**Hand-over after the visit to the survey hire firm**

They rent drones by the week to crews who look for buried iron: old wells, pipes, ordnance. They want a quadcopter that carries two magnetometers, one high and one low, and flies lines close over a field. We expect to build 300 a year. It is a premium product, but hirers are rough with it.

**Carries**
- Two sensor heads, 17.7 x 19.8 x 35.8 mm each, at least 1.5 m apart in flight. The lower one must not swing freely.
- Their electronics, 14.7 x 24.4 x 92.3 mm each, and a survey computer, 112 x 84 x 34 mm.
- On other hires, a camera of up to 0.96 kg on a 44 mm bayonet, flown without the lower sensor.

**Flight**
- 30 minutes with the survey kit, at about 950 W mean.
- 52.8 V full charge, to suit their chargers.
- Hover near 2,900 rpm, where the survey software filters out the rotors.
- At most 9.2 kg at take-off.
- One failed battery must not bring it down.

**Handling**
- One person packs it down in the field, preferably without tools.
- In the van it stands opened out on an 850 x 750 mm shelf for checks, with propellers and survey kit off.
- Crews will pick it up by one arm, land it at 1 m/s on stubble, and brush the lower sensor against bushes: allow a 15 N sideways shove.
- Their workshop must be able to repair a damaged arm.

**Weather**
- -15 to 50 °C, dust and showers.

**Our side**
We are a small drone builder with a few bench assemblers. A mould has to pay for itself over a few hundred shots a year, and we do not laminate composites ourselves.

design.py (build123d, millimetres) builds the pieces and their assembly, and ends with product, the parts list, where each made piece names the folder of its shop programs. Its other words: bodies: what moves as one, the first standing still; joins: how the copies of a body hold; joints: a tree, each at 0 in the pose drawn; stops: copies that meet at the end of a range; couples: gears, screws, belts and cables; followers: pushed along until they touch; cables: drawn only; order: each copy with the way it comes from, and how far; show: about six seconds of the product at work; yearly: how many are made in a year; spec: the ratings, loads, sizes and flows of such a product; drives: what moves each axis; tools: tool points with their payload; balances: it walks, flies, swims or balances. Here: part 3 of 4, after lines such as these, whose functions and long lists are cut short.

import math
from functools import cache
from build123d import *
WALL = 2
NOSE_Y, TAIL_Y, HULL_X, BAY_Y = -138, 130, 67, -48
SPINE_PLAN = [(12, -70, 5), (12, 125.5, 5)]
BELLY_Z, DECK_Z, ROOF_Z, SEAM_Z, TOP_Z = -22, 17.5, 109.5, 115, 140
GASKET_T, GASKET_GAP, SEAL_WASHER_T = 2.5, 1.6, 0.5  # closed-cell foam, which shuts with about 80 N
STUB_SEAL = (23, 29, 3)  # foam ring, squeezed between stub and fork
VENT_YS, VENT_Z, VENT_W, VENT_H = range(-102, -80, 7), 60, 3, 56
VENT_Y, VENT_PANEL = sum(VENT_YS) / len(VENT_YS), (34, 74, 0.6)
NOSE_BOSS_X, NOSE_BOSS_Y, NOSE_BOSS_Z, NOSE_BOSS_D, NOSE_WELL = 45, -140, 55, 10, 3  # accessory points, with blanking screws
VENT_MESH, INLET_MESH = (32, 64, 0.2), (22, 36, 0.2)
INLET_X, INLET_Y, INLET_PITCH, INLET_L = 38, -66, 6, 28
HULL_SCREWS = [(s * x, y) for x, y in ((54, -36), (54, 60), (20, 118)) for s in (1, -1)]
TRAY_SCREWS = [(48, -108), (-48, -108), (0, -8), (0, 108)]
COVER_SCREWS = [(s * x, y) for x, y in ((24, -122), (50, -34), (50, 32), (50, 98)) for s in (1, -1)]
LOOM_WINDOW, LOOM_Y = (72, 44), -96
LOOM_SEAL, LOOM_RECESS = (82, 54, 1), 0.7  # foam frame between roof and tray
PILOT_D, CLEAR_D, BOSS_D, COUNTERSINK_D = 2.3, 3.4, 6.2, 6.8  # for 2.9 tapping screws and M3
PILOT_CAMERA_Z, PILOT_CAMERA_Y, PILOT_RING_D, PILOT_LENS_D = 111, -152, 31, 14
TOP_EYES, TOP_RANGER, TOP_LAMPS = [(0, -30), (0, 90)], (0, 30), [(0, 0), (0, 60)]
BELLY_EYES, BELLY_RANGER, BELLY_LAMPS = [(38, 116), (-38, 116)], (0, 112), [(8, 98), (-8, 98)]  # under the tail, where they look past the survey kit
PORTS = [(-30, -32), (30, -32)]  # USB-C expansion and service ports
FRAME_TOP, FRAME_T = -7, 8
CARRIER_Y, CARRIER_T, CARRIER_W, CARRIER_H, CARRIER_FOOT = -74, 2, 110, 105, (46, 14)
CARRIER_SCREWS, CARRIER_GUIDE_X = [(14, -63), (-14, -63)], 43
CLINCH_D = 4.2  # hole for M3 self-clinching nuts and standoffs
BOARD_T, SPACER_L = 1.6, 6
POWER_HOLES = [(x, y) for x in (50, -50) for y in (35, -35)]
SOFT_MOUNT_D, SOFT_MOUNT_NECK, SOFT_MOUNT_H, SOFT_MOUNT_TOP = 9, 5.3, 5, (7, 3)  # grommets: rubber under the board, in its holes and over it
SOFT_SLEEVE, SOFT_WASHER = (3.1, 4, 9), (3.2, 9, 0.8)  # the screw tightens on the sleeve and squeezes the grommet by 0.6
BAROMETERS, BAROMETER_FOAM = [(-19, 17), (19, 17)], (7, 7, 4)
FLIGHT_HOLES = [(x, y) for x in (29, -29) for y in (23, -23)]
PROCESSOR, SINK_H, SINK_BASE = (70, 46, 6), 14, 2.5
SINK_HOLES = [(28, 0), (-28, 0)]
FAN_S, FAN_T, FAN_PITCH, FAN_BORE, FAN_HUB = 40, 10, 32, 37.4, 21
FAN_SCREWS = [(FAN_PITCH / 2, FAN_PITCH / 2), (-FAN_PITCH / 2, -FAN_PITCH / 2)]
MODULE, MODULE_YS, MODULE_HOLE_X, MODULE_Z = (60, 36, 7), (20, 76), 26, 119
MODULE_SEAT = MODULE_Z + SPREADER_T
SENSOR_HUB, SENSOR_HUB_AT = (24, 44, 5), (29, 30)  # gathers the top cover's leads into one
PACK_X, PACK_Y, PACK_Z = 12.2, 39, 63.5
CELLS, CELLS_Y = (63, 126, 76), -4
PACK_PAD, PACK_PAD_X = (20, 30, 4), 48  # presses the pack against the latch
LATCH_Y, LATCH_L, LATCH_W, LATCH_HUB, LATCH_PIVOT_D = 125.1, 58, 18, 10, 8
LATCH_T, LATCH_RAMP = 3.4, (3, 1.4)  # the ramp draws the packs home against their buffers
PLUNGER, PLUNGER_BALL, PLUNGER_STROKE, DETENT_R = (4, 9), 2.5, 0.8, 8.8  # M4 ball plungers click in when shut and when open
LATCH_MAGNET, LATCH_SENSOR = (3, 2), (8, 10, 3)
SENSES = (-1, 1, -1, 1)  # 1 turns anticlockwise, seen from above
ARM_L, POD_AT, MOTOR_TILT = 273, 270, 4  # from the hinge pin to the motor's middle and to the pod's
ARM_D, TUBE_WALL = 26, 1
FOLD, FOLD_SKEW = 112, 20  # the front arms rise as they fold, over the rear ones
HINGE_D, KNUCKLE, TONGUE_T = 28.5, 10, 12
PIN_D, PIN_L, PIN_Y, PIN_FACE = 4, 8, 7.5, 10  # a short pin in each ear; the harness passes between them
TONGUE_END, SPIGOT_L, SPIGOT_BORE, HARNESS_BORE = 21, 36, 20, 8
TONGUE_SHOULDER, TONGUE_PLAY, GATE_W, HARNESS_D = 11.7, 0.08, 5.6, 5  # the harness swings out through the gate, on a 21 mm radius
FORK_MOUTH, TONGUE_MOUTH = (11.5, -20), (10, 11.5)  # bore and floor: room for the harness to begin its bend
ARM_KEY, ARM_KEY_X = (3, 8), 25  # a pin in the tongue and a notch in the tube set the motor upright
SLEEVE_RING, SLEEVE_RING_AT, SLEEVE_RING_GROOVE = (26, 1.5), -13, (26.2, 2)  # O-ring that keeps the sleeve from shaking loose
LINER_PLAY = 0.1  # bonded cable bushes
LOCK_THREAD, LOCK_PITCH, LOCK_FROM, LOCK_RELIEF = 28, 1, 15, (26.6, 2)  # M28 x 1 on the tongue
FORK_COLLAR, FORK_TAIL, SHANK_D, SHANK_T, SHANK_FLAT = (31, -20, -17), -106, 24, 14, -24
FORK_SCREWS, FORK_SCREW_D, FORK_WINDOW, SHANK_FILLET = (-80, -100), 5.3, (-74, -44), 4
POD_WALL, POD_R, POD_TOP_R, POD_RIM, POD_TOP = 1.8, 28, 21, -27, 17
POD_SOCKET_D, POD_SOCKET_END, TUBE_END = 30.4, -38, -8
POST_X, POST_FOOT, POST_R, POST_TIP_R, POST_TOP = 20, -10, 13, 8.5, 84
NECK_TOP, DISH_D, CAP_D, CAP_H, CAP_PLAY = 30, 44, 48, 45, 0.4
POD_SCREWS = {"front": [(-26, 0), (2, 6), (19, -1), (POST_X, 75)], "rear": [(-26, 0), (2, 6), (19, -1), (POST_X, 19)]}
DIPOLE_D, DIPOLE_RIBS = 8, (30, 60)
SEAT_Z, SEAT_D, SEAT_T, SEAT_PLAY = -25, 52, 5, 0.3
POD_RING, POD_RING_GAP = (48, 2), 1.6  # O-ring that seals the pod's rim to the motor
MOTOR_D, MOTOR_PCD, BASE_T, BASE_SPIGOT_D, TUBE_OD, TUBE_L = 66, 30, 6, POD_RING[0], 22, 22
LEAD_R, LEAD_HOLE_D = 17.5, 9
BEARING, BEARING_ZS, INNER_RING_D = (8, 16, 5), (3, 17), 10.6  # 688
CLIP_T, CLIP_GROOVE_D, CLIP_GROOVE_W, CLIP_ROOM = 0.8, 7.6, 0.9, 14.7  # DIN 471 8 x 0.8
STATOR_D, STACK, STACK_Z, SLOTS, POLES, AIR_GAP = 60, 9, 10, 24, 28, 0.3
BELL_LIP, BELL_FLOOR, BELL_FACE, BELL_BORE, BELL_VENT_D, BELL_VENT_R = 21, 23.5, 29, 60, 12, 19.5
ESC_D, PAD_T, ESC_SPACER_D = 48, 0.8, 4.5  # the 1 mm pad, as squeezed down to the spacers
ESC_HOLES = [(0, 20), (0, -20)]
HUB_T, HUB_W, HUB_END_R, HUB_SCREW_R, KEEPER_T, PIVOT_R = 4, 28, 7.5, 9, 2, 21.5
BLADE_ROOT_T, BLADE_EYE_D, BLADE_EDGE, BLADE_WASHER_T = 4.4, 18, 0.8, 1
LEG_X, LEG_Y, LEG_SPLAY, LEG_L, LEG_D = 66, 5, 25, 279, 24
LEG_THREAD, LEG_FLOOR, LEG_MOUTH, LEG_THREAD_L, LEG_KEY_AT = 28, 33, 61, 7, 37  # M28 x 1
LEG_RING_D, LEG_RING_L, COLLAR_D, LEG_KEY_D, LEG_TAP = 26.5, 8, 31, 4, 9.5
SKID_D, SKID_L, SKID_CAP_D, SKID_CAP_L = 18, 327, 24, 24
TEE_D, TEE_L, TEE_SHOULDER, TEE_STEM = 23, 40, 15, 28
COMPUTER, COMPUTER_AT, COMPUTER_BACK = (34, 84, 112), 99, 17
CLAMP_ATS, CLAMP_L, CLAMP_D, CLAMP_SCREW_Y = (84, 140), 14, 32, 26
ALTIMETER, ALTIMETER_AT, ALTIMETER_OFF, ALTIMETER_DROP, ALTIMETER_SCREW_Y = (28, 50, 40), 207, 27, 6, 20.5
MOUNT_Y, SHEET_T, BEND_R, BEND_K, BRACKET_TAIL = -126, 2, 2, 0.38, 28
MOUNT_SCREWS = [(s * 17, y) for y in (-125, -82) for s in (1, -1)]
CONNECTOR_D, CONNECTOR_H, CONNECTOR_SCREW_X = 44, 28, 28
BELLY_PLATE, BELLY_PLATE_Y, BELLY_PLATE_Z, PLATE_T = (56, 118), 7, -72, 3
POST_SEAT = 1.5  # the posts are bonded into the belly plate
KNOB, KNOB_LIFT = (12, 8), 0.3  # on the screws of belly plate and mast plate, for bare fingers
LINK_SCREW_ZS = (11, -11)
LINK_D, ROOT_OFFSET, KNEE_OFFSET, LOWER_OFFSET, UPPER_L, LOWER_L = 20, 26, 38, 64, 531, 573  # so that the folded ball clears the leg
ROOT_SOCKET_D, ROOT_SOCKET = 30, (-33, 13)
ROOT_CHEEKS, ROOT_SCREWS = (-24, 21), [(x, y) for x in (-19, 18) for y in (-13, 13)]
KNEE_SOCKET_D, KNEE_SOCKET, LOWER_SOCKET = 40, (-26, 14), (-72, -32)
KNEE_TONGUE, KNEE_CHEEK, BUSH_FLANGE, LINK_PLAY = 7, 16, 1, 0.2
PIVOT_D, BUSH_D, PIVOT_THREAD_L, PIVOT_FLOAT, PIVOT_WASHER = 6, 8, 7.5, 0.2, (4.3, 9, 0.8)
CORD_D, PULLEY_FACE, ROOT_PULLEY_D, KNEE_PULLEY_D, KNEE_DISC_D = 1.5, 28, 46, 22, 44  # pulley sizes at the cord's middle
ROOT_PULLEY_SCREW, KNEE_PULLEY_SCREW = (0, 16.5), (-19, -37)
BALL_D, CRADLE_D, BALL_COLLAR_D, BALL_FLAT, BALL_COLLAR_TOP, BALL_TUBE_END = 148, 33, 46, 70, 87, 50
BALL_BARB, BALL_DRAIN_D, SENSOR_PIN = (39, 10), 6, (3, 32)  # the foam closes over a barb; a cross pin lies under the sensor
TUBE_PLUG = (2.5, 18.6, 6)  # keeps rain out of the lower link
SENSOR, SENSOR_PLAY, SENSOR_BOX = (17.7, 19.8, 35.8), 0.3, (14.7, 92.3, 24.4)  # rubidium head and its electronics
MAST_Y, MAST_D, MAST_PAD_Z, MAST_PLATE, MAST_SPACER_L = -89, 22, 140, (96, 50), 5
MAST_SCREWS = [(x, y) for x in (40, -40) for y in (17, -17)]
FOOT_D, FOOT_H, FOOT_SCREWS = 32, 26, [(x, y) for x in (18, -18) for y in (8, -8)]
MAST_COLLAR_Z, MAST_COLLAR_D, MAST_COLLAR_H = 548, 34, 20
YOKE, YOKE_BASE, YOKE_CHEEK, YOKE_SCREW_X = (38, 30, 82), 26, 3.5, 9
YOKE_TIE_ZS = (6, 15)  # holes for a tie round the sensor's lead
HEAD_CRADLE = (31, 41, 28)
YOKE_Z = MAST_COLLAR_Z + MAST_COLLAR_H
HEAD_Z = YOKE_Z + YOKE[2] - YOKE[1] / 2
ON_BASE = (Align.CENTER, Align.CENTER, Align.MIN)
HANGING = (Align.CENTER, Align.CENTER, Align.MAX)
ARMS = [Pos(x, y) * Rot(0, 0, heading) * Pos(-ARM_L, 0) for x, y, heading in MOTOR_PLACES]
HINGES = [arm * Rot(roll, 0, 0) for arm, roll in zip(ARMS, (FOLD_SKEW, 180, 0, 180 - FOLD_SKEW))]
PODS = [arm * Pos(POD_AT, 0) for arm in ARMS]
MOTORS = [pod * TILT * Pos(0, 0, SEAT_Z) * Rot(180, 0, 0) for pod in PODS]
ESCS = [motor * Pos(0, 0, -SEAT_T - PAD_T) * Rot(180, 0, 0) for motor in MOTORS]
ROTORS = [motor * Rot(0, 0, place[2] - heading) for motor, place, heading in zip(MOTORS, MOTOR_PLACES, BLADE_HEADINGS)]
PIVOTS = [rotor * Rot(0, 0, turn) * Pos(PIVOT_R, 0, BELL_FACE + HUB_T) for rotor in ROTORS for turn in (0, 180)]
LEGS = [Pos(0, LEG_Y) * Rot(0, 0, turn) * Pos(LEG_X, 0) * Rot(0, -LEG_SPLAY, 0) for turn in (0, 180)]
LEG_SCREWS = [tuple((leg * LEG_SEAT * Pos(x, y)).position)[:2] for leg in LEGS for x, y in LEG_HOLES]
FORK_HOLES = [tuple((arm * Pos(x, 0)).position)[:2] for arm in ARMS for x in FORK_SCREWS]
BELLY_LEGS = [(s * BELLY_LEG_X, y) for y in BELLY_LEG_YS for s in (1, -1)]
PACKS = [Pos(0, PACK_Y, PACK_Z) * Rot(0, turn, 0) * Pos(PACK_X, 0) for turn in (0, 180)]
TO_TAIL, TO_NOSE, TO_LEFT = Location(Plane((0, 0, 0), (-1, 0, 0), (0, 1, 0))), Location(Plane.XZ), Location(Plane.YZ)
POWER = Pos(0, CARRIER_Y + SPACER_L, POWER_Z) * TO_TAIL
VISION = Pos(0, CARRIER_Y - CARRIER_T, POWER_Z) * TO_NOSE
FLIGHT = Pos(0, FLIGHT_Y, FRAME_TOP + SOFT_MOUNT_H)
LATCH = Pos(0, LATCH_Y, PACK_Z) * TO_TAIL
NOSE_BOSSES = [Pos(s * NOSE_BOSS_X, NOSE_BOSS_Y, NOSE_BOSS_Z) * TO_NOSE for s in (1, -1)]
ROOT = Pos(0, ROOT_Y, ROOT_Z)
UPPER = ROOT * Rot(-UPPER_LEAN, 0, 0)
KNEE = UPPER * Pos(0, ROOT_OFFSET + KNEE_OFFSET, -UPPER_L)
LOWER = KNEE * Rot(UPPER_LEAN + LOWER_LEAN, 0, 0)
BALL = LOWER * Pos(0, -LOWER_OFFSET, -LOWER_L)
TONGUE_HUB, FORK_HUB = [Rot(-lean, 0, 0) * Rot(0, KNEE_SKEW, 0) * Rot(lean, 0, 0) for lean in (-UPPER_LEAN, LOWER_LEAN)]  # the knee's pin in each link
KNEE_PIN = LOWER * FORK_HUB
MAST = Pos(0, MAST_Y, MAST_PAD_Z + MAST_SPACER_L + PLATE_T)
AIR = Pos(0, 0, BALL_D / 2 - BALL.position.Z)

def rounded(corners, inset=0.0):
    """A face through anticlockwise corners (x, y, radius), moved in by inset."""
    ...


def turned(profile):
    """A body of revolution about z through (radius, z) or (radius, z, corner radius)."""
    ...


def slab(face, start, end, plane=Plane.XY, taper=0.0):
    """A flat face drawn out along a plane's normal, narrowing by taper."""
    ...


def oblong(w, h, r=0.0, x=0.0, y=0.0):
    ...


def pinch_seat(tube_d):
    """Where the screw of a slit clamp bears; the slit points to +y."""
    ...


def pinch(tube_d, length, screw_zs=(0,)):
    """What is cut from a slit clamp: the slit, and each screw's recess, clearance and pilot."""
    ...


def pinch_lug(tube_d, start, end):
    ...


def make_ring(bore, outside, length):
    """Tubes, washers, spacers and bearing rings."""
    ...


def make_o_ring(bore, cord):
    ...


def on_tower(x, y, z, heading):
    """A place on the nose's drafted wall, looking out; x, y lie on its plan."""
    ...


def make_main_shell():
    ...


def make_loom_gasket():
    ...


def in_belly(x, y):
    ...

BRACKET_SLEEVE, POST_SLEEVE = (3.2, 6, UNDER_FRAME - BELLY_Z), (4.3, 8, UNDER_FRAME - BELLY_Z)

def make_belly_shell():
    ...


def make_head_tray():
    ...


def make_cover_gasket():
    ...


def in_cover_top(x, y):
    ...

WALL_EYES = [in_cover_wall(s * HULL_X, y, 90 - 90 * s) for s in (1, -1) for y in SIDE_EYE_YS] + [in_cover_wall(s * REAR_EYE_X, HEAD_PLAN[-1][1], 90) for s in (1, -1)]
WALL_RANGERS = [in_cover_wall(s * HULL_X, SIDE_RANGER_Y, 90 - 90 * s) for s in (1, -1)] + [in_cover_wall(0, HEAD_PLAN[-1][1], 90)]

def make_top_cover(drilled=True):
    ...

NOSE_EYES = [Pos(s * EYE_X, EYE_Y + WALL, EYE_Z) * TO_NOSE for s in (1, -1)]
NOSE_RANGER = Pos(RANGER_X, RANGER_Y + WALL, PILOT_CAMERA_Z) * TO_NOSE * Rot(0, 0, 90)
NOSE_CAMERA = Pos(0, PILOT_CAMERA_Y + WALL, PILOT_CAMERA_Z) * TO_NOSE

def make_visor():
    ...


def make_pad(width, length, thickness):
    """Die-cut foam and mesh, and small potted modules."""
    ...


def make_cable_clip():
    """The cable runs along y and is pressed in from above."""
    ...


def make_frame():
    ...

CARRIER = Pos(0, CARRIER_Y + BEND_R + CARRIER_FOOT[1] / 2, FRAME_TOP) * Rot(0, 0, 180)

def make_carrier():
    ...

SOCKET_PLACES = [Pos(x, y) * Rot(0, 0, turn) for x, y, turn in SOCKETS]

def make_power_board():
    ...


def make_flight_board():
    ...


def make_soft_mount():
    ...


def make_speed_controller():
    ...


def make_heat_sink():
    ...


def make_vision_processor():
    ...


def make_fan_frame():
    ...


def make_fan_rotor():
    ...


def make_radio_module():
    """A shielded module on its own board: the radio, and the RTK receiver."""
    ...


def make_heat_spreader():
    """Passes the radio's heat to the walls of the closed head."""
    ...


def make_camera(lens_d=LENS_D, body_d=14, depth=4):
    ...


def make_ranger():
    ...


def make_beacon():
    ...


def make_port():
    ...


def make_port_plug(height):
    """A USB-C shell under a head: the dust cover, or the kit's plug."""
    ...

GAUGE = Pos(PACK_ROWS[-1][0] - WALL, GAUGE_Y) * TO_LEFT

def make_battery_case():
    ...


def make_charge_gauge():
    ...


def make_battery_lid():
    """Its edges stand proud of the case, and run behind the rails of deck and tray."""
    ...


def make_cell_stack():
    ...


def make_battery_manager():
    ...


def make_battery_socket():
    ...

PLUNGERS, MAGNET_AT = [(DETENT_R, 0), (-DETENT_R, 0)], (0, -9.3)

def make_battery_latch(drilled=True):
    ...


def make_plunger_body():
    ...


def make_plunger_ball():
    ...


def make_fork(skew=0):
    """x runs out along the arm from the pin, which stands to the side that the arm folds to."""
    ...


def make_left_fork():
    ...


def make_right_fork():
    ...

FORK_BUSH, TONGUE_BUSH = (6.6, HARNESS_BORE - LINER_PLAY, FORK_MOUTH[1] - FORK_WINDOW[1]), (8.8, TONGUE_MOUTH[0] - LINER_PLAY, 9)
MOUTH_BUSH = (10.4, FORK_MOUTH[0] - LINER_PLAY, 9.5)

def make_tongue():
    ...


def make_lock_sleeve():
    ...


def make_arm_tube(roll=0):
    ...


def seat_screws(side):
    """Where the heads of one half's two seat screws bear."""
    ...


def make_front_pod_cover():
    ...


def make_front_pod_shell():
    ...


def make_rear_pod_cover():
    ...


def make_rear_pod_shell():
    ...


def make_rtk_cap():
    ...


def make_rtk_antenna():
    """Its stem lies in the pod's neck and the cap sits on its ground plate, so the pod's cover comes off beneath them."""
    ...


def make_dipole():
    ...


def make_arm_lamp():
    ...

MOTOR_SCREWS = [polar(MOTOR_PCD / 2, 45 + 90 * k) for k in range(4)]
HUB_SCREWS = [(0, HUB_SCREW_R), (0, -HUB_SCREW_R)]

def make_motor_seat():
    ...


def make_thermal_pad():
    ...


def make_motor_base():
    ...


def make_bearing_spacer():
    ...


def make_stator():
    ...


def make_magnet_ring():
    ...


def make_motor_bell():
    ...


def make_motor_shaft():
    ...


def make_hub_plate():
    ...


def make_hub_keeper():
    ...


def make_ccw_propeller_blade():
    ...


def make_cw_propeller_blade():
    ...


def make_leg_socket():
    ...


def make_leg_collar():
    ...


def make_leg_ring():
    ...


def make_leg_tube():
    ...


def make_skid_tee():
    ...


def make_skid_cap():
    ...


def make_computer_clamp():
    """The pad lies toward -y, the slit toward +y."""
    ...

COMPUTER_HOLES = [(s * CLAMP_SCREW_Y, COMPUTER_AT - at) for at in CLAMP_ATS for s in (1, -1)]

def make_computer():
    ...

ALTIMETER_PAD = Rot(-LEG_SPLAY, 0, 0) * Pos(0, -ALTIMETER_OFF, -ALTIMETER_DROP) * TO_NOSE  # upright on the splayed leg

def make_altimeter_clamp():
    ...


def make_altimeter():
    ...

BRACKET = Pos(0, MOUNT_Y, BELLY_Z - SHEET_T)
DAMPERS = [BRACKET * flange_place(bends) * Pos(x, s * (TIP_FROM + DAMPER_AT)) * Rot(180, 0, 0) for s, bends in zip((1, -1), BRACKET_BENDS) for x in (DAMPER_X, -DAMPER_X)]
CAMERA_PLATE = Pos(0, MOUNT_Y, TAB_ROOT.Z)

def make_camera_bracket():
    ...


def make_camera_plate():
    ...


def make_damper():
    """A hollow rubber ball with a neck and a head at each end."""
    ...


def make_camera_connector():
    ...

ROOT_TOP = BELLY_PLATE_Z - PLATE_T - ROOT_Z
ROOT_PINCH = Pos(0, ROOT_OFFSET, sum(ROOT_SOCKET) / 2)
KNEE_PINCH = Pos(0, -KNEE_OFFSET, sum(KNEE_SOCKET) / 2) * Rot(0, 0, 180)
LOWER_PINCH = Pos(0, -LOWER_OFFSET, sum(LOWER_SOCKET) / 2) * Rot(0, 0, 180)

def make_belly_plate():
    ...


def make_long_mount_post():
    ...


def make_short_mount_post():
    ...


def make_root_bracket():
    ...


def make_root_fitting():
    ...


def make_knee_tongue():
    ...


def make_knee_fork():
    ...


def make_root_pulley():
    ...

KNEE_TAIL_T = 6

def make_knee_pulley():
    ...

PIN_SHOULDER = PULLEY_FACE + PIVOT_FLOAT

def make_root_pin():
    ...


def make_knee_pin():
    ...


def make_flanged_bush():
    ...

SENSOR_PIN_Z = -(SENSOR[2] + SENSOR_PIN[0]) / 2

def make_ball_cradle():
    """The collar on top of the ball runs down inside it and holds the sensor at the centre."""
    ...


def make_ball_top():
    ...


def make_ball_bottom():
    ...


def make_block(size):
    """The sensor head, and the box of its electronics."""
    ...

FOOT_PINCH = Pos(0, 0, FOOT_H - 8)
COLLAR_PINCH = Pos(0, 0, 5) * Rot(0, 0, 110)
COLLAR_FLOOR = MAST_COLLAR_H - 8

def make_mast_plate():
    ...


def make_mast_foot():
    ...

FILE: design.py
def make_mast_collar():
    with BuildPart() as collar:
        add(turned([(4, COLLAR_FLOOR), (MAST_D / 2 + 0.05, COLLAR_FLOOR), (MAST_D / 2 + 0.05, 0), (MAST_COLLAR_D / 2 - 3, 0), (MAST_COLLAR_D / 2, 8), (MAST_COLLAR_D / 2, MAST_COLLAR_H), (4, MAST_COLLAR_H)]))
        add(COLLAR_PINCH * pinch_lug(MAST_D, -5, MAST_COLLAR_H - 5))
        Cylinder(MAST_D / 2 + 0.05, COLLAR_FLOOR, align=ON_BASE, mode=Mode.SUBTRACT)
        add(COLLAR_PINCH * pinch(MAST_D, 14), mode=Mode.SUBTRACT)
        with GridLocations(2 * YOKE_SCREW_X, 0, 2, 1):
            Hole(PILOT_D / 2)
    return collar.part


def make_mast_yoke():
    width, depth, height = YOKE
    with BuildPart() as yoke:
        add(slab(rounded([(depth / 2, 0, 0), (depth / 2, height, 12), (-depth / 2, height, 12), (-depth / 2, 0, 0)]), -width / 2, width / 2, Plane.YZ))
        add(slab(oblong(width - 2 * YOKE_CHEEK, 2 * height, 3, 0, YOKE_BASE + height), -depth, depth, Plane.XZ), mode=Mode.SUBTRACT)
        Hole(4)
        with Locations([(s * YOKE_SCREW_X, 0, YOKE_BASE + 2) for s in (1, -1)]):
            CounterBoreHole(CLEAR_D / 2, 3.3, YOKE_BASE - 4)
        with Locations([Pos(0, -depth / 2, z) * TO_NOSE for z in YOKE_TIE_ZS]):
            Hole(1.5, depth / 2)
        with Locations(Pos(0, 0, HEAD_Z - YOKE_Z) * TO_LEFT):
            Hole(CLEAR_D / 2)
    return yoke.part


def make_mast_cradle():
    width, length, height = HEAD_CRADLE
    with BuildPart() as cradle:
        add(slab(oblong(length, height, 3), -width / 2, width / 2, Plane.YZ))
        add(slab(oblong(SENSOR[0] + SENSOR_PLAY, SENSOR[1] + SENSOR_PLAY), -length, SENSOR[2] / 2, Plane.XZ), mode=Mode.SUBTRACT)  # open toward the tail
        with Locations(TO_LEFT):
            Hole(PILOT_D / 2)
    return cradle.part


# ---------------------------------------------------------------- standard fasteners


def socket_screw(d, length, head, key):
    top = head[-1][1]
    with BuildPart() as screw:
        add(turned([(0, -length), (0.38 * d, -length), (d / 2, 0.12 * d - length), *head, (0, top)]))
        with BuildSketch(Plane.XY.offset(top)):
            RegularPolygon(key / 2, 6, major_radius=False)
        extrude(amount=-0.4 * d, mode=Mode.SUBTRACT)
    return screw.part


@cache
def make_cap_screw(d, length):  # ISO 4762
    r, key = {2.5: (2.25, 2), 3: (2.75, 2.5), 4: (3.5, 3), 5: (4.25, 4)}[d]
    return socket_screw(d, length, [(d / 2, 0), (r, 0), (r, 0.9 * d), (0.9 * r, d)], key)


@cache
def make_button_screw(d, length):  # ISO 7380
    return socket_screw(d, length, [(d / 2, 0), (0.95 * d, 0), (0.95 * d, 0.1 * d), (0.75 * d, 0.36 * d), (0.42 * d, 0.55 * d)], {3: 2, 4: 2.5}[d])


@cache
def make_countersunk_screw(d, length):  # ISO 10642
    return socket_screw(d, length, [(d / 2, -0.62 * d), (1.12 * d, 0)], 2)


@cache
def make_tapping_screw(d, length):
    with BuildPart() as screw:
        add(turned([(0, -length), (0.1 * d, -length), (d / 2, 0.8 * d - length), (d / 2, 0), (0.95 * d, 0), (0.95 * d, 0.48 * d), (0.63 * d, 0.83 * d), (0, 0.83 * d)]))
        with Locations((0, 0, 0.83 * d)):
            for turn in (0, 90):
                Box(d, 0.2 * d, 0.9 * d, rotation=(0, 0, turn), mode=Mode.SUBTRACT)
    return screw.part


def make_dowel(d, length):  # ISO 2338
    with BuildPart() as pin:
        Cylinder(d / 2, length, align=ON_BASE)
        chamfer(pin.edges().filter_by(GeomType.CIRCLE), d / 10)
    return pin.part


def make_circlip():  # DIN 471
    r = CLIP_GROOVE_D / 2
    with BuildPart() as clip:
        with BuildSketch():
            with Locations((0, 0.3)):
                Circle(r + 1.2)
            add(oblong(6.6, 5, 0, 0, -r - 1))
            Circle(r + 3.2, mode=Mode.INTERSECT)
            Circle(r, mode=Mode.SUBTRACT)
            add(oblong(1.8, 10, 0, 0, -5), mode=Mode.SUBTRACT)
            with Locations((2.1, -5.4), (-2.1, -5.4)):
                Circle(0.6, mode=Mode.SUBTRACT)
        extrude(amount=CLIP_T)
    return clip.part


def make_disc_spring(bore, outside, t, free):  # DIN 2093
    """At its free height, hanging from its inner edge."""
    with BuildPart() as spring:
        add(turned([(bore / 2, 0), (bore / 2, -t), (outside / 2, -free), (outside / 2, t - free)]))
    return spring.part


def make_insert():  # M3 x 4, heat-set
    with BuildPart() as insert:
        Cylinder(2, 4, align=HANGING)
        Hole(1.5)
    return insert.part


def make_thumb_knob(bore):
    """Pressed onto a cap screw's head, whose hexagon stays open for a key."""
    with BuildPart() as knob:
        add(make_ring(bore, *KNOB))
        with PolarLocations(KNOB[0] / 2 + 0.2, 18):
            Cylinder(0.6, KNOB[1], align=ON_BASE, mode=Mode.SUBTRACT)
    return knob.part


def make_clinch_nut():  # M3
    with BuildPart() as nut:
        Cylinder(6.3 / 2, 1.5, align=ON_BASE)
        Cylinder(CLINCH_D / 2, 0.9, align=HANGING)
        Hole(1.5)
    return nut.part


def make_lock_nut():  # ISO 10511 M4
    with BuildPart() as nut:
        with BuildSketch():
            RegularPolygon(3.5, 6, major_radius=False)
        extrude(amount=3.2)
        Cylinder(3.2, 5, align=ON_BASE)
        Hole(2)
    return nut.part


# ---------------------------------------------------------------- assembly

BLADES = [pivot * Pos(0, 0, BLADE_WASHER_T + BLADE_ROOT_T / 2) for pivot in PIVOTS]
SKIDS = [leg * Pos(0, 0, -LEG_L) for leg in LEGS]
CLAMPS = [LEGS[1] * Pos(0, 0, -at) * Rot(0, 0, 90) for at in CLAMP_ATS]
ALTIMETER_CLAMP = LEGS[1] * Pos(0, 0, -ALTIMETER_AT) * Rot(0, 0, -90)
ON_LEG = LEGS[1] * Pos(COMPUTER_BACK, 0, -COMPUTER_AT)
SINK = VISION * Pos(0, 0, PROCESSOR[2])
FAN = SINK * Pos(0, 0, SINK_H)
SENSOR_BOXES = [Pos(s * (SENSOR_BOX[0] / 2 + 0.1), BELLY_PLATE_Y, BELLY_PLATE_Z + SENSOR_BOX[2] / 2) for s in (1, -1)]
MAST_COLLAR = Pos(0, MAST_Y, MAST_COLLAR_Z)
MAST_HEAD = Pos(0, MAST_Y, HEAD_Z)
EYES = NOSE_EYES + WALL_EYES + [in_cover_top(*p) for p in TOP_EYES] + [in_belly(*p) for p in BELLY_EYES]
RANGERS = [NOSE_RANGER, *WALL_RANGERS, in_cover_top(*TOP_RANGER), in_belly(*BELLY_RANGER)]
LAMPS = [in_cover_top(*p) for p in TOP_LAMPS] + [in_belly(*p) for p in BELLY_LAMPS]
ENDS = ("front", "rear", "rear", "front")
BUSHES = [link * Rot(0, turn, 0) * Pos(0, 0, half) for link, half in ((UPPER, ROOT_SOCKET_D / 2), (KNEE * TONGUE_HUB, KNEE_TONGUE)) for turn in (90, -90)]
LINK_SCREWS = [clamp * Pos(0, 0, z) * pinch_seat(LINK_D) for clamp in (UPPER * ROOT_PINCH, KNEE * KNEE_PINCH, LOWER * LOWER_PINCH) for z in LINK_SCREW_ZS]
PINCH_SCREWS = [MAST * FOOT_PINCH * pinch_seat(MAST_D), MAST_COLLAR * COLLAR_PINCH * pinch_seat(MAST_D), *[clamp * pinch_seat(LEG_D) for clamp in (*CLAMPS, ALTIMETER_CLAMP)]]
CABLE_CLIPS = [*[on_tower(-HULL_X, y, z, 180) for y, z in ((-72, 35), (-72, 95), (-61, 70))], Pos(10, 54, BELLY_PLATE_Z - PLATE_T) * Rot(180, 0, 0)]
VENTS = [on_tower(s * (HULL_X - WALL), VENT_Y, VENT_Z, 90 - 90 * s) for s in (1, -1)]
CRADLE_SCREWS = [MAST_HEAD * Rot(0, turn, 0) * Pos(0, 0, YOKE[0] / 2) for turn in (90, -90)]
HINGE_PINS = [hinge * Pos(0, PIN_Y) * Rot(0, turn, 0) * Pos(0, 0, GATE_W / 2) for hinge in HINGES for turn in (0, 180)]
BEHIND_LATCH = on_tower(0, SPINE_PLAN[1][1] - WALL, PACK_Z + MAGNET_AT[1], 90) * Rot(180, 0, 0)
UNDER_COVER = in_cover_top(*SENSOR_HUB_AT) * Rot(180, 0, 0)


def copies(piece, places, offset=Location()):
    return [AIR * place * offset * piece for place in places]


def spread(places, points, z):
    return [place * Pos(x, y, z) for place in places for x, y in points]


def carbon_tube(d, length):
    return make_ring(d - 2 * TUBE_WALL, d, length)


HULL = [Location()]
UPPER_TUBE_L = UPPER_L + ROOT_SOCKET[1] - KNEE_SOCKET[0]
LOWER_TUBE_L = LOWER_L + LOWER_SOCKET[1] - BALL_TUBE_END
MAST_TUBE_L = MAST_COLLAR_Z + COLLAR_FLOOR - MAST.position.Z - 2

if __name__ == "__main__":
    assembly = Compound(children=[
        AIR * Pos(0, 0, FRAME_TOP) * make_frame(),  # Frame-1
        AIR * make_belly_shell(),  # Belly shell-1
        AIR * make_main_shell(),  # Main shell-1
        AIR * Pos(0, LOOM_Y, ROOF_Z - LOOM_RECESS) * make_loom_gasket(),  # Loom gasket-1
        AIR * make_head_tray(),  # Head tray-1
        AIR * Pos(0, 0, SEAM_Z) * make_cover_gasket(),  # Cover gasket-1
        AIR * make_top_cover(),  # Top cover-1
        AIR * make_visor(),  # Visor-1
        *copies(make_tapping_screw(2.9, 19), spread(HULL, HULL_SCREWS, FRAME_TOP - FRAME_T - WALL), Rot(180, 0, 0)),  # Hull screw
        *copies(make_tapping_screw(2.9, 9.5), spread(HULL, TRAY_SCREWS, ROOF_Z + WALL)),  # Tray screw
        *copies(make_ring(3, 6, SEAL_WASHER_T), spread(HULL, COVER_SCREWS, MODULE_Z + WALL)),  # Sealing washer
        *copies(make_tapping_screw(2.9, 9.5), spread(HULL, COVER_SCREWS, MODULE_Z + WALL + SEAL_WASHER_T)),  # Cover screw
        *copies(make_pad(*VENT_MESH), VENTS, Rot(180, 0, 0)),  # Vent mesh
        *copies(make_pad(*INLET_MESH), spread(HULL, [(INLET_X, INLET_Y), (-INLET_X, INLET_Y)], BELLY_Z + WALL)),  # Inlet mesh
        *copies(make_cable_clip(), CABLE_CLIPS),  # Cable clip
        *copies(make_pad(*PACK_PAD), [on_tower(s * PACK_PAD_X, BAY_Y, PACK_Z, 90) for s in (1, -1)]),  # Pack buffer

        *copies(make_tapping_screw(2.9, 9.5), NOSE_BOSSES, Pos(0, 0, -NOSE_WELL)),  # Nose screw
        *copies(make_camera(), EYES),  # Vision camera
        *copies(make_ranger(), RANGERS),  # Infrared ranger
        AIR * NOSE_CAMERA * make_camera(PILOT_LENS_D, 22, 9),  # Pilot camera-1
        *copies(make_beacon(), LAMPS[::2]),  # Beacon
        *copies(make_beacon(), LAMPS[1::2]),  # Auxiliary light
        *copies(make_port(), spread(HULL, PORTS, TOP_Z - WALL)),  # Port
        AIR * Pos(*PORTS[0], TOP_Z) * make_port_plug(7),  # Kit plug-1
        AIR * Pos(*PORTS[1], TOP_Z) * make_port_plug(1.5),  # Port cover-1
        AIR * UNDER_COVER * make_pad(*SENSOR_HUB),  # Sensor hub-1
        AIR * CARRIER * make_carrier(),  # Carrier-1
        *copies(make_cap_screw(3, 8), spread(HULL, CARRIER_SCREWS, FRAME_TOP + CARRIER_T)),  # Carrier screw
        AIR * POWER * make_power_board(),  # Power board-1
        *copies(make_ring(3, CLINCH_D, SPACER_L + CARRIER_T), spread([POWER], POWER_HOLES, -SPACER_L - CARRIER_T)),  # Board standoff
        *copies(make_cap_screw(3, 8), spread([POWER], POWER_HOLES, BOARD_T)),  # Standoff screw
        *copies(make_clinch_nut(), spread([POWER], SINK_HOLES, -SPACER_L) + spread([CAMERA_PLATE], [(CONNECTOR_SCREW_X, 0), (-CONNECTOR_SCREW_X, 0)], SHEET_T)),  # Clinch nut
        *copies(make_battery_socket(), [POWER * place for place in SOCKET_PLACES], Pos(0, 0, BOARD_T)),  # Battery socket
        AIR * FLIGHT * make_flight_board(),  # Flight board-1
        *copies(make_pad(*BAROMETER_FOAM), spread([FLIGHT], BAROMETERS, BOARD_T)),  # Barometer foam
        *copies(make_soft_mount(), spread([FLIGHT], FLIGHT_HOLES, -SOFT_MOUNT_H)),  # Soft mount
        *copies(make_ring(*SOFT_SLEEVE), spread([FLIGHT], FLIGHT_HOLES, -SOFT_MOUNT_H)),  # Board sleeve
        *copies(make_ring(*SOFT_WASHER), spread([FLIGHT], FLIGHT_HOLES, SOFT_SLEEVE[2] - SOFT_MOUNT_H)),  # Board washer
        *copies(make_button_screw(3, 16), spread([FLIGHT], FLIGHT_HOLES, SOFT_SLEEVE[2] + SOFT_WASHER[2] - SOFT_MOUNT_H)),  # Board screw
        AIR * VISION * make_vision_processor(),  # Vision processor-1
        AIR * SINK * make_heat_sink(),  # Heat sink-1
        *copies(make_button_screw(3, 12), spread([SINK], SINK_HOLES, SINK_BASE)),  # Sink screw
        AIR * FAN * make_fan_frame(),  # Fan frame-1
        AIR * FAN * make_fan_rotor(),  # Fan wheel-1
        *copies(make_tapping_screw(2.9, 19), spread([FAN], FAN_SCREWS, FAN_T)),  # Fan screw
        AIR * Pos(0, sum(MODULE_YS) / 2, MODULE_Z) * make_heat_spreader(),  # Heat spreader-1
        AIR * Pos(0, MODULE_YS[0], MODULE_SEAT) * make_radio_module(),  # Radio module-1
        AIR * Pos(0, MODULE_YS[1], MODULE_SEAT) * make_radio_module(),  # RTK receiver-1
        *copies(make_tapping_screw(2.9, 9.5), spread(HULL, [(s * MODULE_HOLE_X, y) for y in MODULE_YS for s in (1, -1)], MODULE_SEAT + BOARD_T)),  # Module screw
        *copies(make_battery_case(), PACKS),  # Battery case
        *copies(make_battery_lid(), PACKS),  # Battery lid
        *copies(make_cell_stack(), PACKS, Pos(WALL, CELLS_Y)),  # Battery cells
        *copies(make_battery_manager(), PACKS),  # Battery manager
        *copies(make_charge_gauge(), PACKS, GAUGE),  # Charge gauge
        AIR * LATCH * make_battery_latch(),  # Battery latch-1
        AIR * LATCH * Pos(0, 0, LATCH_HUB + 0.6) * make_disc_spring(8.2, 16, 0.4, 0.9),  # Latch spring-1
        AIR * LATCH * Pos(0, 0, LATCH_HUB + 0.6) * make_ring(3.2, 15, 1),  # Latch washer-1
        AIR * LATCH * Pos(0, 0, LATCH_HUB + 1.6) * make_tapping_screw(2.9, 13),  # Latch screw-1
        *copies(make_plunger_body(), spread([LATCH], PLUNGERS, 0)),  # Plunger body
        *copies(make_plunger_ball(), spread([LATCH], PLUNGERS, 0)),  # Plunger ball
        AIR * LATCH * Pos(*MAGNET_AT, LATCH_T - LATCH_MAGNET[1]) * make_dowel(*LATCH_MAGNET),  # Latch magnet-1
        AIR * BEHIND_LATCH * make_pad(*LATCH_SENSOR),  # Latch sensor-1
        AIR * ARMS[0] * make_left_fork(),  # Left fork-1
        *copies(make_fork(), HINGES[1:3]),  # Rear fork
        AIR * ARMS[3] * Rot(180, 0, 0) * make_right_fork(),  # Right fork-1
        *copies(make_cap_screw(5, 20), spread(HULL, FORK_HOLES, SHANK_T / 2)),  # Fork screw
        *copies(make_ring(*STUB_SEAL), ARMS, Pos(SHANK_FLAT, 0) * TO_LEFT),  # Stub seal
        *copies(make_dowel(PIN_D, PIN_L), HINGE_PINS),  # Hinge pin
        *copies(make_tongue(), HINGES),  # Tongue
        *copies(make_disc_spring(4.2, 8, 0.4, 0.6), HINGES, Pos(0, PIN_Y, TONGUE_T / 2)),  # Hinge spring
        *copies(make_o_ring(*SLEEVE_RING), ARMS, Pos(SLEEVE_RING_AT, 0) * TO_LEFT),  # Sleeve O-ring
        *copies(make_ring(*FORK_BUSH), ARMS, Pos(FORK_WINDOW[1], 0) * TO_LEFT),  # Fork cable bush
        *copies(make_ring(*MOUTH_BUSH), ARMS, Pos(FORK_MOUTH[1], 0) * TO_LEFT),  # Mouth cable bush
        *copies(make_ring(*TONGUE_BUSH), ARMS, Pos(TONGUE_END - TONGUE_BUSH[2], 0) * TO_LEFT),  # Tongue cable bush
        *copies(make_dowel(*ARM_KEY), HINGES, Pos(ARM_KEY_X, 0, ARM_D / 2 - ARM_KEY[1])),  # Arm key pin
        *copies(make_lock_sleeve(), ARMS, TO_LEFT),  # Lock sleeve
        *copies(make_arm_tube(), ARMS[1:3]),  # Arm tube
        AIR * ARMS[0] * make_arm_tube(FOLD_SKEW),  # Front left arm tube-1
        AIR * ARMS[3] * make_arm_tube(-FOLD_SKEW),  # Front right arm tube-1
        *copies(make_front_pod_cover(), PODS[::3]),  # Front pod cover
        *copies(make_front_pod_shell(), PODS[::3]),  # Front pod shell
        *copies(make_rear_pod_cover(), PODS[1:3]),  # Rear pod cover
        *copies(make_rear_pod_shell(), PODS[1:3]),  # Rear pod shell
        *copies(make_tapping_screw(2.5, 10), [pod * Pos(x, 2, z) * TO_TAIL for pod, end in zip(PODS, ENDS) for x, z in POD_SCREWS[end]]),  # Pod screw
        *copies(make_arm_lamp(), PODS),  # Arm lamp
        *copies(make_dipole(), PODS[::3], Pos(POST_X, 0, DIPOLE_RIBS[0])),  # Radio antenna
        *copies(make_rtk_antenna(), PODS[1:3], Pos(POST_X, 0, NECK_TOP)),  # RTK antenna
        *copies(make_rtk_cap(), PODS[1:3], Pos(POST_X, 0, NECK_TOP)),  # RTK cap
        *copies(make_motor_seat(), MOTORS, Rot(180, 0, 0)),  # Motor seat
        *copies(make_button_screw(3, 8), [pod * place for pod in PODS for side in (-1, 1) for place in seat_screws(side)]),  # Seat screw
        *copies(make_countersunk_screw(3, 10), spread(MOTORS, MOTOR_SCREWS, 0.04 - SEAT_T), Rot(180, 0, 0)),  # Motor screw
        *copies(make_thermal_pad(), ESCS),  # Thermal pad
        *copies(make_ring(2.7, ESC_SPACER_D, PAD_T), spread(ESCS, ESC_HOLES, -PAD_T)),  # Controller spacer
        *copies(make_speed_controller(), ESCS),  # Speed controller
        *copies(make_cap_screw(2.5, 6), spread(ESCS, ESC_HOLES, BOARD_T)),  # Controller screw
        *copies(make_motor_base(), MOTORS),  # Motor base
        *copies(make_o_ring(*POD_RING), MOTORS, Pos(0, 0, SEAT_Z - POD_RIM + POD_RING_GAP / 2)),  # Pod O-ring
        *copies(make_ring(7.8, LEAD_HOLE_D - LINER_PLAY, BASE_T), MOTORS, Pos(LEAD_R, 0)),  # Motor cable bush
        *copies(make_stator(), MOTORS, Pos(0, 0, STACK_Z)),  # Stator
        *copies(make_ring(INNER_RING_D + 0.4, *BEARING[1:]), [motor * Pos(0, 0, z) for motor in MOTORS for z in BEARING_ZS]),  # Bearing outer ring
        *copies(make_ring(BEARING[0], INNER_RING_D, BEARING[2]), [motor * Pos(0, 0, z) for motor in MOTORS for z in BEARING_ZS]),  # Bearing inner ring
        *copies(make_bearing_spacer(), MOTORS, Pos(0, 0, BEARING_ZS[0] + BEARING[2])),  # Bearing spacer
        *copies(make_motor_shaft(), ROTORS),  # Motor shaft
        *copies(make_circlip(), ROTORS, Pos(0, 0, BEARING_ZS[0] - CLIP_GROOVE_W)),  # Shaft circlip
        *copies(make_motor_bell(), ROTORS),  # Motor bell
        *copies(make_magnet_ring(), ROTORS),  # Magnet ring
        *copies(make_hub_plate(), ROTORS, Pos(0, 0, BELL_FACE)),  # Hub plate
        *copies(make_cap_screw(3, 8), spread(ROTORS, HUB_SCREWS, BELL_FACE + HUB_T)),  # Hub screw
        *copies(make_ring(3.2, 6, SPACER_L), PIVOTS),  # Pivot bush
        *copies(make_ring(6.2, 12, BLADE_WASHER_T), PIVOTS),  # Pivot washer
        *copies(make_cw_propeller_blade(), BLADES[0:2] + BLADES[4:6]),  # CW propeller blade
        *copies(make_ccw_propeller_blade(), BLADES[2:4] + BLADES[6:8]),  # CCW propeller blade
        *copies(make_disc_spring(6.2, 12.5, 0.35, 0.8), PIVOTS, Pos(0, 0, SPACER_L)),  # Pivot spring
        *copies(make_hub_keeper(), ROTORS, Pos(0, 0, BELL_FACE + HUB_T + SPACER_L)),  # Hub keeper
        *copies(make_button_screw(3, 12), PIVOTS, Pos(0, 0, SPACER_L + KEEPER_T)),  # Pivot screw
        *copies(make_leg_socket(), LEGS),  # Leg socket
        *copies(make_cap_screw(5, 16), spread(HULL, LEG_SCREWS, FRAME_TOP)),  # Leg screw
        *copies(make_dowel(LEG_KEY_D, LEG_THREAD), LEGS, Pos(0, LEG_THREAD / 2, -LEG_KEY_AT) * TO_NOSE),  # Leg key pin
        *copies(make_leg_collar(), LEGS, Pos(0, 0, LEG_THREAD_L - LEG_MOUTH) * Rot(180, 0, 0)),  # Leg collar
        *copies(make_leg_ring(), LEGS, Pos(0, 0, -LEG_MOUTH - LEG_RING_L)),  # Leg ring
        *copies(make_leg_tube(), LEGS),  # Leg tube
        *copies(make_skid_tee(), SKIDS),  # Skid tee
        *copies(carbon_tube(SKID_D, SKID_L), SKIDS, Pos(0, SKID_L / 2) * TO_NOSE),  # Skid tube
        *copies(make_skid_cap(), [skid * way * Pos(0, 0, SKID_L / 2) for skid in SKIDS for way in (TO_NOSE, TO_TAIL)]),  # Skid cap
        *copies(make_computer_clamp(), CLAMPS),  # Computer clamp
        AIR * ON_LEG * make_computer(),  # Onboard computer-1
        *copies(make_cap_screw(3, 8), [ON_LEG * Pos(-4, y, z) * Rot(0, -90, 0) for y, z in COMPUTER_HOLES]),  # Computer screw
        AIR * ALTIMETER_CLAMP * make_altimeter_clamp(),  # Altimeter clamp-1
        AIR * ALTIMETER_CLAMP * ALTIMETER_PAD * make_altimeter(),  # Altimeter-1
        *copies(make_cap_screw(3, 8), spread([ALTIMETER_CLAMP * ALTIMETER_PAD], [(ALTIMETER_SCREW_Y, 0), (-ALTIMETER_SCREW_Y, 0)], -4), Rot(180, 0, 0)),  # Altimeter screw
        *copies(make_ring(*BRACKET_SLEEVE), spread(HULL, MOUNT_SCREWS, BELLY_Z)),  # Bracket sleeve
        *copies(make_ring(*POST_SLEEVE), spread(HULL, BELLY_LEGS, BELLY_Z)),  # Post sleeve
        AIR * BRACKET * make_camera_bracket(),  # Camera bracket-1
        *copies(make_cap_screw(3, 16), spread(HULL, MOUNT_SCREWS, BELLY_Z - SHEET_T), Rot(180, 0, 0)),  # Bracket screw
        *copies(make_damper(), DAMPERS),  # Damper
        AIR * CAMERA_PLATE * make_camera_plate(),  # Camera plate-1
        AIR * CAMERA_PLATE * make_camera_connector(),  # Camera connector-1
        *copies(make_cap_screw(3, 8), spread([CAMERA_PLATE], [(CONNECTOR_SCREW_X, 0), (-CONNECTOR_SCREW_X, 0)], -3), Rot(180, 0, 0)),  # Connector screw
        *copies(make_short_mount_post(), spread(HULL, BELLY_LEGS[:2], BELLY_PLATE_Z - POST_SEAT)),  # Short mount post
        *copies(make_long_mount_post(), spread(HULL, BELLY_LEGS[2:], BELLY_PLATE_Z - POST_SEAT)),  # Long mount post
        AIR * Pos(0, 0, BELLY_PLATE_Z - PLATE_T) * make_belly_plate(),  # Belly plate-1
        *copies(make_cap_screw(4, 65), spread(HULL, BELLY_LEGS, BELLY_PLATE_Z - PLATE_T), Rot(180, 0, 0)),  # Mount screw
        *copies(make_thumb_knob(7), spread(HULL, BELLY_LEGS, BELLY_PLATE_Z - PLATE_T - KNOB_LIFT), Rot(180, 0, 0)),  # Mount knob
        *copies(make_block(SENSOR_BOX), SENSOR_BOXES),  # Sensor electronics
        AIR * ROOT * make_root_bracket(),  # Root bracket-1
        *copies(make_tapping_screw(2.9, 9.5), spread([ROOT], ROOT_SCREWS, ROOT_TOP + PLATE_T)),  # Root screw
        AIR * ROOT * TO_LEFT * make_root_pulley(),  # Root pulley-1
        AIR * ROOT * Pos(ROOT_CHEEKS[0], 0) * TO_LEFT * make_root_pin(),  # Root pin-1
        AIR * UPPER * make_root_fitting(),  # Root fitting-1
        AIR * UPPER * Pos(0, ROOT_OFFSET, ROOT_SOCKET[1] - UPPER_TUBE_L) * carbon_tube(LINK_D, UPPER_TUBE_L),  # Upper link tube-1
        AIR * KNEE * make_knee_tongue(),  # Knee tongue-1
        *copies(make_flanged_bush(), BUSHES),  # Flanged bush
        AIR * LOWER * make_knee_fork(),  # Knee fork-1
        AIR * KNEE_PIN * TO_LEFT * make_knee_pulley(),  # Knee pulley-1
        AIR * KNEE_PIN * Pos(-KNEE_CHEEK, 0) * TO_LEFT * make_knee_pin(),  # Knee pin-1
        *copies(make_ring(*PIVOT_WASHER), [ROOT, KNEE_PIN], Pos(PIN_SHOULDER, 0) * TO_LEFT),  # Pin washer
        *copies(make_lock_nut(), [ROOT, KNEE_PIN], Pos(PIN_SHOULDER + PIVOT_WASHER[2], 0) * TO_LEFT),  # Pin nut
        *copies(make_tapping_screw(2.9, 13), [ROOT * Pos(PULLEY_FACE, *ROOT_PULLEY_SCREW), KNEE_PIN * Pos(KNEE_CHEEK + KNEE_TAIL_T, *KNEE_PULLEY_SCREW)], TO_LEFT),  # Pulley screw
        AIR * BALL * Pos(0, 0, BALL_TUBE_END) * carbon_tube(LINK_D, LOWER_TUBE_L),  # Lower link tube-1
        AIR * BALL * make_ball_cradle(),  # Ball cradle-1
        AIR * BALL * Pos(-SENSOR_PIN[1] / 2, 0, SENSOR_PIN_Z) * TO_LEFT * make_dowel(*SENSOR_PIN),  # Sensor pin-1
        AIR * LOWER * Pos(0, -LOWER_OFFSET, LOWER_SOCKET[1] - TUBE_PLUG[2]) * make_ring(*TUBE_PLUG),  # Tube plug-1
        AIR * BALL * make_ball_top(),  # Ball top-1
        AIR * BALL * make_ball_bottom(),  # Ball bottom-1
        *copies(make_block(SENSOR), [BALL, MAST_HEAD * TO_NOSE]),  # Magnetometer head
        *copies(make_insert(), spread([MAST], MAST_SCREWS, -MAST_SPACER_L - PLATE_T)),  # Mast insert
        *copies(make_ring(3.2, 6, MAST_SPACER_L), spread([MAST], MAST_SCREWS, -MAST_SPACER_L - PLATE_T)),  # Mast spacer
        AIR * MAST * Pos(0, 0, -PLATE_T) * make_mast_plate(),  # Mast plate-1
        *copies(make_cap_screw(3, 12), spread([MAST], MAST_SCREWS, 0)),  # Mast screw
        *copies(make_thumb_knob(5.5), spread([MAST], MAST_SCREWS, KNOB_LIFT)),  # Mast knob
        AIR * MAST * make_mast_foot(),  # Mast foot-1
        *copies(make_tapping_screw(2.9, 9.5), spread([MAST], FOOT_SCREWS, -PLATE_T), Rot(180, 0, 0)),  # Foot screw
        AIR * MAST * Pos(0, 0, 2) * carbon_tube(MAST_D, MAST_TUBE_L),  # Mast tube-1
        AIR * MAST_COLLAR * make_mast_collar(),  # Mast collar-1
        AIR * Pos(0, MAST_Y, YOKE_Z) * make_mast_yoke(),  # Mast yoke-1
        *copies(make_tapping_screw(2.9, 13), spread(HULL, [(YOKE_SCREW_X, MAST_Y), (-YOKE_SCREW_X, MAST_Y)], YOKE_Z + 6)),  # Yoke screw
        AIR * MAST_HEAD * make_mast_cradle(),  # Mast cradle-1
        *copies(make_tapping_screw(2.9, 9.5), CRADLE_SCREWS),  # Cradle screw
        *copies(make_tapping_screw(2.9, 13), PINCH_SCREWS),  # Clamp screw
        *copies(make_tapping_screw(2.9, 13), LINK_SCREWS),  # Link screw
    ])


# ---------------------------------------------------------------- product


def at(place, *point):
    return [round(v, 3) for v in (AIR * place * Pos(*point or (0, 0, 0))).position]


def way(place, *direction):
    return [round(v, 6) for v in (place * Pos(*direction or (0, 0, 1))).position - place.position]


def some(name, count, lot=0):
    """The copies of one lot: some("Pod screw", 4, 1) are the second pod's."""
    return [f"{name}-{lot * count + k + 1}" for k in range(count)]


def one(names, k=0):
    return [f"{name}-{k + 1}" for name in names.split(", ")]


def made(names, material, finish, **more):
    return {name: {"folder": name.lower().replace(" ", "_"), "material": material, "finish": finish, **more} for name in names.split(", ")}


def bought(name, material, finish, grams, **more):
    return {"bought": name, "material": material, "finish": finish, "grams": grams, **more}


def standard(names, size, finish="blackened steel"):
    return {name: {"bought": size, "finish": finish} for name in names.split(", ")}


def carbon(d, length, work=""):
    grams = round(math.pi * (d - TUBE_WALL) * TUBE_WALL * length * 0.00155)
    return bought(f"roll-wrapped carbon fibre tube {d} x {d - 2 * TUBE_WALL}, cut to {length:.0f}{work}", "carbon fibre epoxy", "#202428 plastic", grams)


def thread(male, d, pitch, start, end):
    return {"male": male, "d": d, "pitch": pitch, "from": list(start), "to": list(end)}


def put(names, direction=(0, 0, 1), travel=40):
    return {"put": [names] if isinstance(names, str) else names, "from": list(direction), "travel": travel}


GREY, DARK, ORANGE, BLACK = "#48525b plastic", "#2b3136 plastic", "#e8401f plastic", "black plastic"
UP, DOWN, AHEAD, ASTERN, LEFT, RIGHT = (0, 0, 1), (0, 0, -1), (0, -1, 0), (0, 1, 0), (1, 0, 0), (-1, 0, 0)
HERE = Location()
FORKS = ["Left fork-1", "Rear fork-1", "Rear fork-2", "Right fork-1"]
TUBES = ["Front left arm tube-1", "Arm tube-1", "Arm tube-2", "Front right arm tube-1"]
HALVES = [one(f"{end.title()} pod shell, {end.title()} pod cover", k // 2) for k, end in enumerate(ENDS)]
ANTENNAS = ["Radio antenna-1", "RTK antenna-1", "RTK antenna-2", "Radio antenna-2"]
BLADE_COPIES = [some(f"{'CCW' if sense > 0 else 'CW'} propeller blade", 2, k // 2) for k, sense in enumerate(SENSES)]
PACK_COPIES = [one("Battery lid, Battery cells, Battery manager, Battery case", k) for k in range(2)]
# Each camera, ranger, lamp and port: its copy, its place, and the shell that it is sealed into
SEALED_IN = [*zip(some("Vision camera", 12), EYES, ["Visor-1"] * 2 + ["Top cover-1"] * 8 + ["Belly shell-1"] * 2),
             *zip(some("Infrared ranger", 6), RANGERS, ["Visor-1"] + ["Top cover-1"] * 4 + ["Belly shell-1"]),
             *zip(["Beacon-1", "Auxiliary light-1", "Beacon-2", "Auxiliary light-2"], LAMPS, ["Top cover-1"] * 2 + ["Belly shell-1"] * 2),
             *[(f"Port-{k + 1}", in_cover_top(*p), "Top cover-1") for k, p in enumerate(PORTS)], ("Pilot camera-1", NOSE_CAMERA, "Visor-1")]

pieces = {
    **made("Belly shell, Main shell, Head tray, Top cover, Visor", "PC-ABS", GREY),
    **made("Battery case, Battery lid", "PC-ABS V0", "#3b434b plastic"),
    **made("Front pod cover, Front pod shell, Rear pod cover, Rear pod shell", "PA6-GF30", "#343d44 plastic"),
    **made("RTK cap", "ASA", "#343d44 plastic"),
    **made("Battery latch, Skid tee", "PA6-GF30", BLACK),
    **made("CW propeller blade, CCW propeller blade", "PA6-GF30", DARK),
    **made("Skid cap", "rubber EPDM", "black rubber"),
    **made("Cover gasket, Loom gasket", "foam", "black rubber"),  # closed-cell EPDM
    **made("Ball top, Ball bottom", "foam", "white plastic"),  # soft, skinned polyurethane
    **made("Frame, Motor seat, Motor base, Motor bell, Hub plate, Hub keeper, Leg ring, Mast plate, Short mount post, Long mount post", "aluminium 6061-T6", "black anodised"),
    **made("Bearing spacer", "aluminium 6061-T6", "aluminium"),
    **made("Carrier, Camera bracket, Camera plate", "aluminium 5052-H32", "black anodised"),
    **made("Heat sink", "aluminium 6063-T6", "black anodised"),
    **made("Left fork, Rear fork, Right fork, Belly plate", "aluminium 7075-T6", "black anodised"),
    **made("Tongue", "aluminium 7075-T6", "black anodised", threads=[thread(True, LOCK_THREAD, LOCK_PITCH, (TONGUE_END, 0, 0), (LOCK_FROM, 0, 0))]),
    **made("Lock sleeve", "aluminium 6061-T6", "black anodised", threads=[thread(False, LOCK_THREAD, LOCK_PITCH, (0, 0, TONGUE_END), (0, 0, LOCK_FROM - 1))]),
    **made("Leg socket", "aluminium 6061-T6", "black anodised", threads=[thread(True, LEG_THREAD, LOCK_PITCH, (0, 0, -LEG_MOUTH), (0, 0, LEG_THREAD_L + 1 - LEG_MOUTH))]),
    **made("Leg collar", "aluminium 6061-T6", "black anodised", threads=[thread(False, LEG_THREAD, LOCK_PITCH, (0, 0, 0), (0, 0, LEG_THREAD_L))]),
    **made("Motor shaft", "stainless steel 303", "stainless steel"),
    **made("Root pin, Knee pin", "brass C360", "brass"),
    **made("Root bracket, Root fitting, Knee tongue, Knee fork, Ball cradle, Mast collar", "PETG", ORANGE),
    **made("Root pulley, Knee pulley, Mast foot, Mast yoke, Computer clamp, Altimeter clamp", "PETG", DARK),
    **made("Mast cradle", "PETG", "#3a2428 plastic"),
    **made("Power board, Flight board, Speed controller", "FR4", "green plastic"),
    **made("Heat spreader", "aluminium 5052-H32", "black anodised"),
    **{name: carbon(ARM_D, POD_AT + TUBE_END - TONGUE_END, f", cross-drilled, and notched at {roll} degrees")
       for name, roll in (("Arm tube", 0), ("Front left arm tube", FOLD_SKEW), ("Front right arm tube", -FOLD_SKEW))},
    "Leg tube": carbon(LEG_D, LEG_L - TEE_SHOULDER - LEG_FLOOR - 1, " and notched"),
    "Skid tube": carbon(SKID_D, SKID_L),
    "Upper link tube": carbon(LINK_D, UPPER_TUBE_L),
    "Lower link tube": carbon(LINK_D, LOWER_TUBE_L),
    "Mast tube": carbon(MAST_D, MAST_TUBE_L),
    "Stator": bought("frameless brushless outrunner motor 6009, 24N28P, 120 KV, 52.8 V 20 A", "copper on silicon steel", "copper", 125),
    "Magnet ring": bought("frameless brushless outrunner motor 6009, 24N28P, 120 KV, 52.8 V 20 A", "steel and neodymium", "black paint", 51),
    **standard("Bearing outer ring, Bearing inner ring", "BEARING 688", "stainless steel"),  # shielded, radial play MC5 (0.013 to 0.02) for the pressed inner rings; the outer rings are bonded under preload
    "Thermal pad": bought("die-cut thermal gap pad 48 x 1, 3 W/mK", "silicone", "grey rubber", 4),
    "Arm lamp": bought("potted LED navigation lamp 12 V 0.5 W", "polycarbonate", "#c8d2d6 plastic", 2),
    "Radio antenna": bought("sleeve dipole antenna 2.4 and 5.8 GHz", "brass and plastic", BLACK, 5),
    "RTK antenna": bought("GNSS helical antenna L1 L2 with ground plate, 44 x 39", "plastic and copper", DARK, 18),
    "Vision camera": bought("sealed global-shutter camera module 3.3 V 0.2 W", "plastic and glass", BLACK, 2),
    "Infrared ranger": bought("infrared time-of-flight sensor module 3.3 V 0.2 W", "plastic and glass", "#1c1428 plastic", 2),

    "Pilot camera": bought("sealed 1080p camera module 5 V 1 W", "plastic and glass", BLACK, 10),
    "Beacon": bought("sealed LED strobe lamp 12 V 0.5 W", "polycarbonate", "clear", 2),
    "Auxiliary light": bought("sealed white LED lamp 12 V 0.5 W", "polycarbonate", "clear", 2),
    "Port": bought("sealed USB-C panel socket", "plastic and brass", BLACK, 2),
    "Kit plug": bought("right-angle USB-C plug with detect strap", "plastic and brass", BLACK, 3),
    "Port cover": bought("USB-C dust plug", "silicone", "black rubber", 0.4),
    "Vision processor": bought("vision computer module 70 x 46, 12 V 10 W", "aluminium and FR4", "green plastic", 40),
    "Sensor hub": bought("camera and sensor hub module 44 x 24, 12 V 0.5 W", "FR4 and plastic", "green plastic", 7),
    "Radio module": bought("video, control and ADS-B radio module 12 V 4 W", "FR4 and tin plate", "tin", 24),
    "RTK receiver": bought("two-antenna RTK GNSS receiver module with two compasses 5 V 1 W", "FR4 and tin plate", "tin", 22),
    "Fan frame": bought("axial fan 40 x 40 x 10, 12 V, 11 m3/h", "pbt, glass-filled", BLACK, 9.9),
    "Fan wheel": bought("axial fan 40 x 40 x 10, 12 V, 11 m3/h", "pbt, glass-filled", DARK, 6.8),
    "Battery cells": bought("12S lithium polymer battery cell stack 46.2 V 5.93 Ah 274 Wh, with thermistors, and warming foil 40 W with thermostat and thermal fuse", "lithium polymer cells", "aluminium", 1150),
    "Battery manager": bought("12S battery management and protection module 52.8 V 50 A with two-way MOSFET switch, precharge, fuse, thermistor, SMBus gauge and keyed blade plug", "FR4 and plastic", BLACK, 55),
    "Battery socket": bought("keyed blade battery socket for boards 60 V 60 A, with three signal contacts", "plastic and copper", BLACK, 8),
    "Onboard computer": bought("onboard survey computer 112 x 84 x 34, 24 V 5 W, with 12 V sensor outputs", "plastic and FR4", DARK, 200,
                               threads=[thread(False, 3, 0.5, (0, y, z), (6, y, z)) for y, z in COMPUTER_HOLES]),
    "Altimeter": bought("laser altimeter 12 V 1 W", "plastic and glass", DARK, 40, threads=[thread(False, 3, 0.5, (s * ALTIMETER_SCREW_Y, 0, 0), (s * ALTIMETER_SCREW_Y, 0, 6)) for s in (1, -1)]),
    "Camera connector": bought("bayonet payload connector 44 mm", "aluminium and plastic", DARK, 55),
    "Damper": bought("pull-in rubber damper ball 17 x 18", "silicone rubber", "grey rubber", 3),
    "Soft mount": bought("silicone damping grommet 9 x 9.6, for a 5.3 mm hole in a 1.6 mm board", "silicone rubber", "grey rubber", 0.5),
    "Board sleeve": bought("aluminium round spacer M3 x 9, plain, outside 4", "aluminium", "aluminium", 0.12),
    "Board washer": bought("large washer ISO7093 M3, 9 x 0.8", "stainless steel", "stainless steel", 0.35),
    "Barometer foam": bought("self-adhesive open-cell foam pad 7 x 7 x 4", "foam", "black rubber", 0.01),
    "Bracket sleeve": bought("aluminium round spacer M3 x 7, plain, outside 6", "aluminium", "black anodised", 0.38),
    "Post sleeve": bought("aluminium round spacer M4 x 7, plain, outside 8", "aluminium", "black anodised", 0.68),
    "Stub seal": bought("die-cut EPDM foam rubber ring 23 x 29 x 3", "foam", "black rubber", 0.1),
    "Sensor pin": bought("glass-epoxy pin 3 x 32", "glass epoxy", "green plastic", 0.4),
    "Tube plug": bought("slit rubber cable plug for an 18 mm bore and a 2.5 mm cable", "rubber EPDM", "black rubber", 1.8),
    "Plunger body": bought("stainless ball plunger M4 x 9 with slot, 4 to 9 N", "stainless steel", "stainless steel", 0.67, threads=[thread(True, PLUNGER[0], 0.7, (0, 0, PLUNGER[1]), (0, 0, 0))]),
    "Plunger ball": bought("stainless ball plunger M4 x 9 with slot, 4 to 9 N", "hardened stainless steel", "stainless steel", 0.06),
    "Latch sensor": bought("potted Hall sensor module 3.3 V, 3 mT", "plastic", BLACK, 0.4),
    "Magnetometer head": bought("rubidium total-field magnetometer sensor head", "plastic and glass", BLACK, 12),
    "Sensor electronics": bought("magnetometer control electronics 12 V 3.5 W", "aluminium and FR4", "black anodised", 29),
    "Flanged bush": bought("flanged plain bush 6 x 8 x 6, flange 12, plastic", "filled pa6 with solid lubricant", DARK, 0.28),
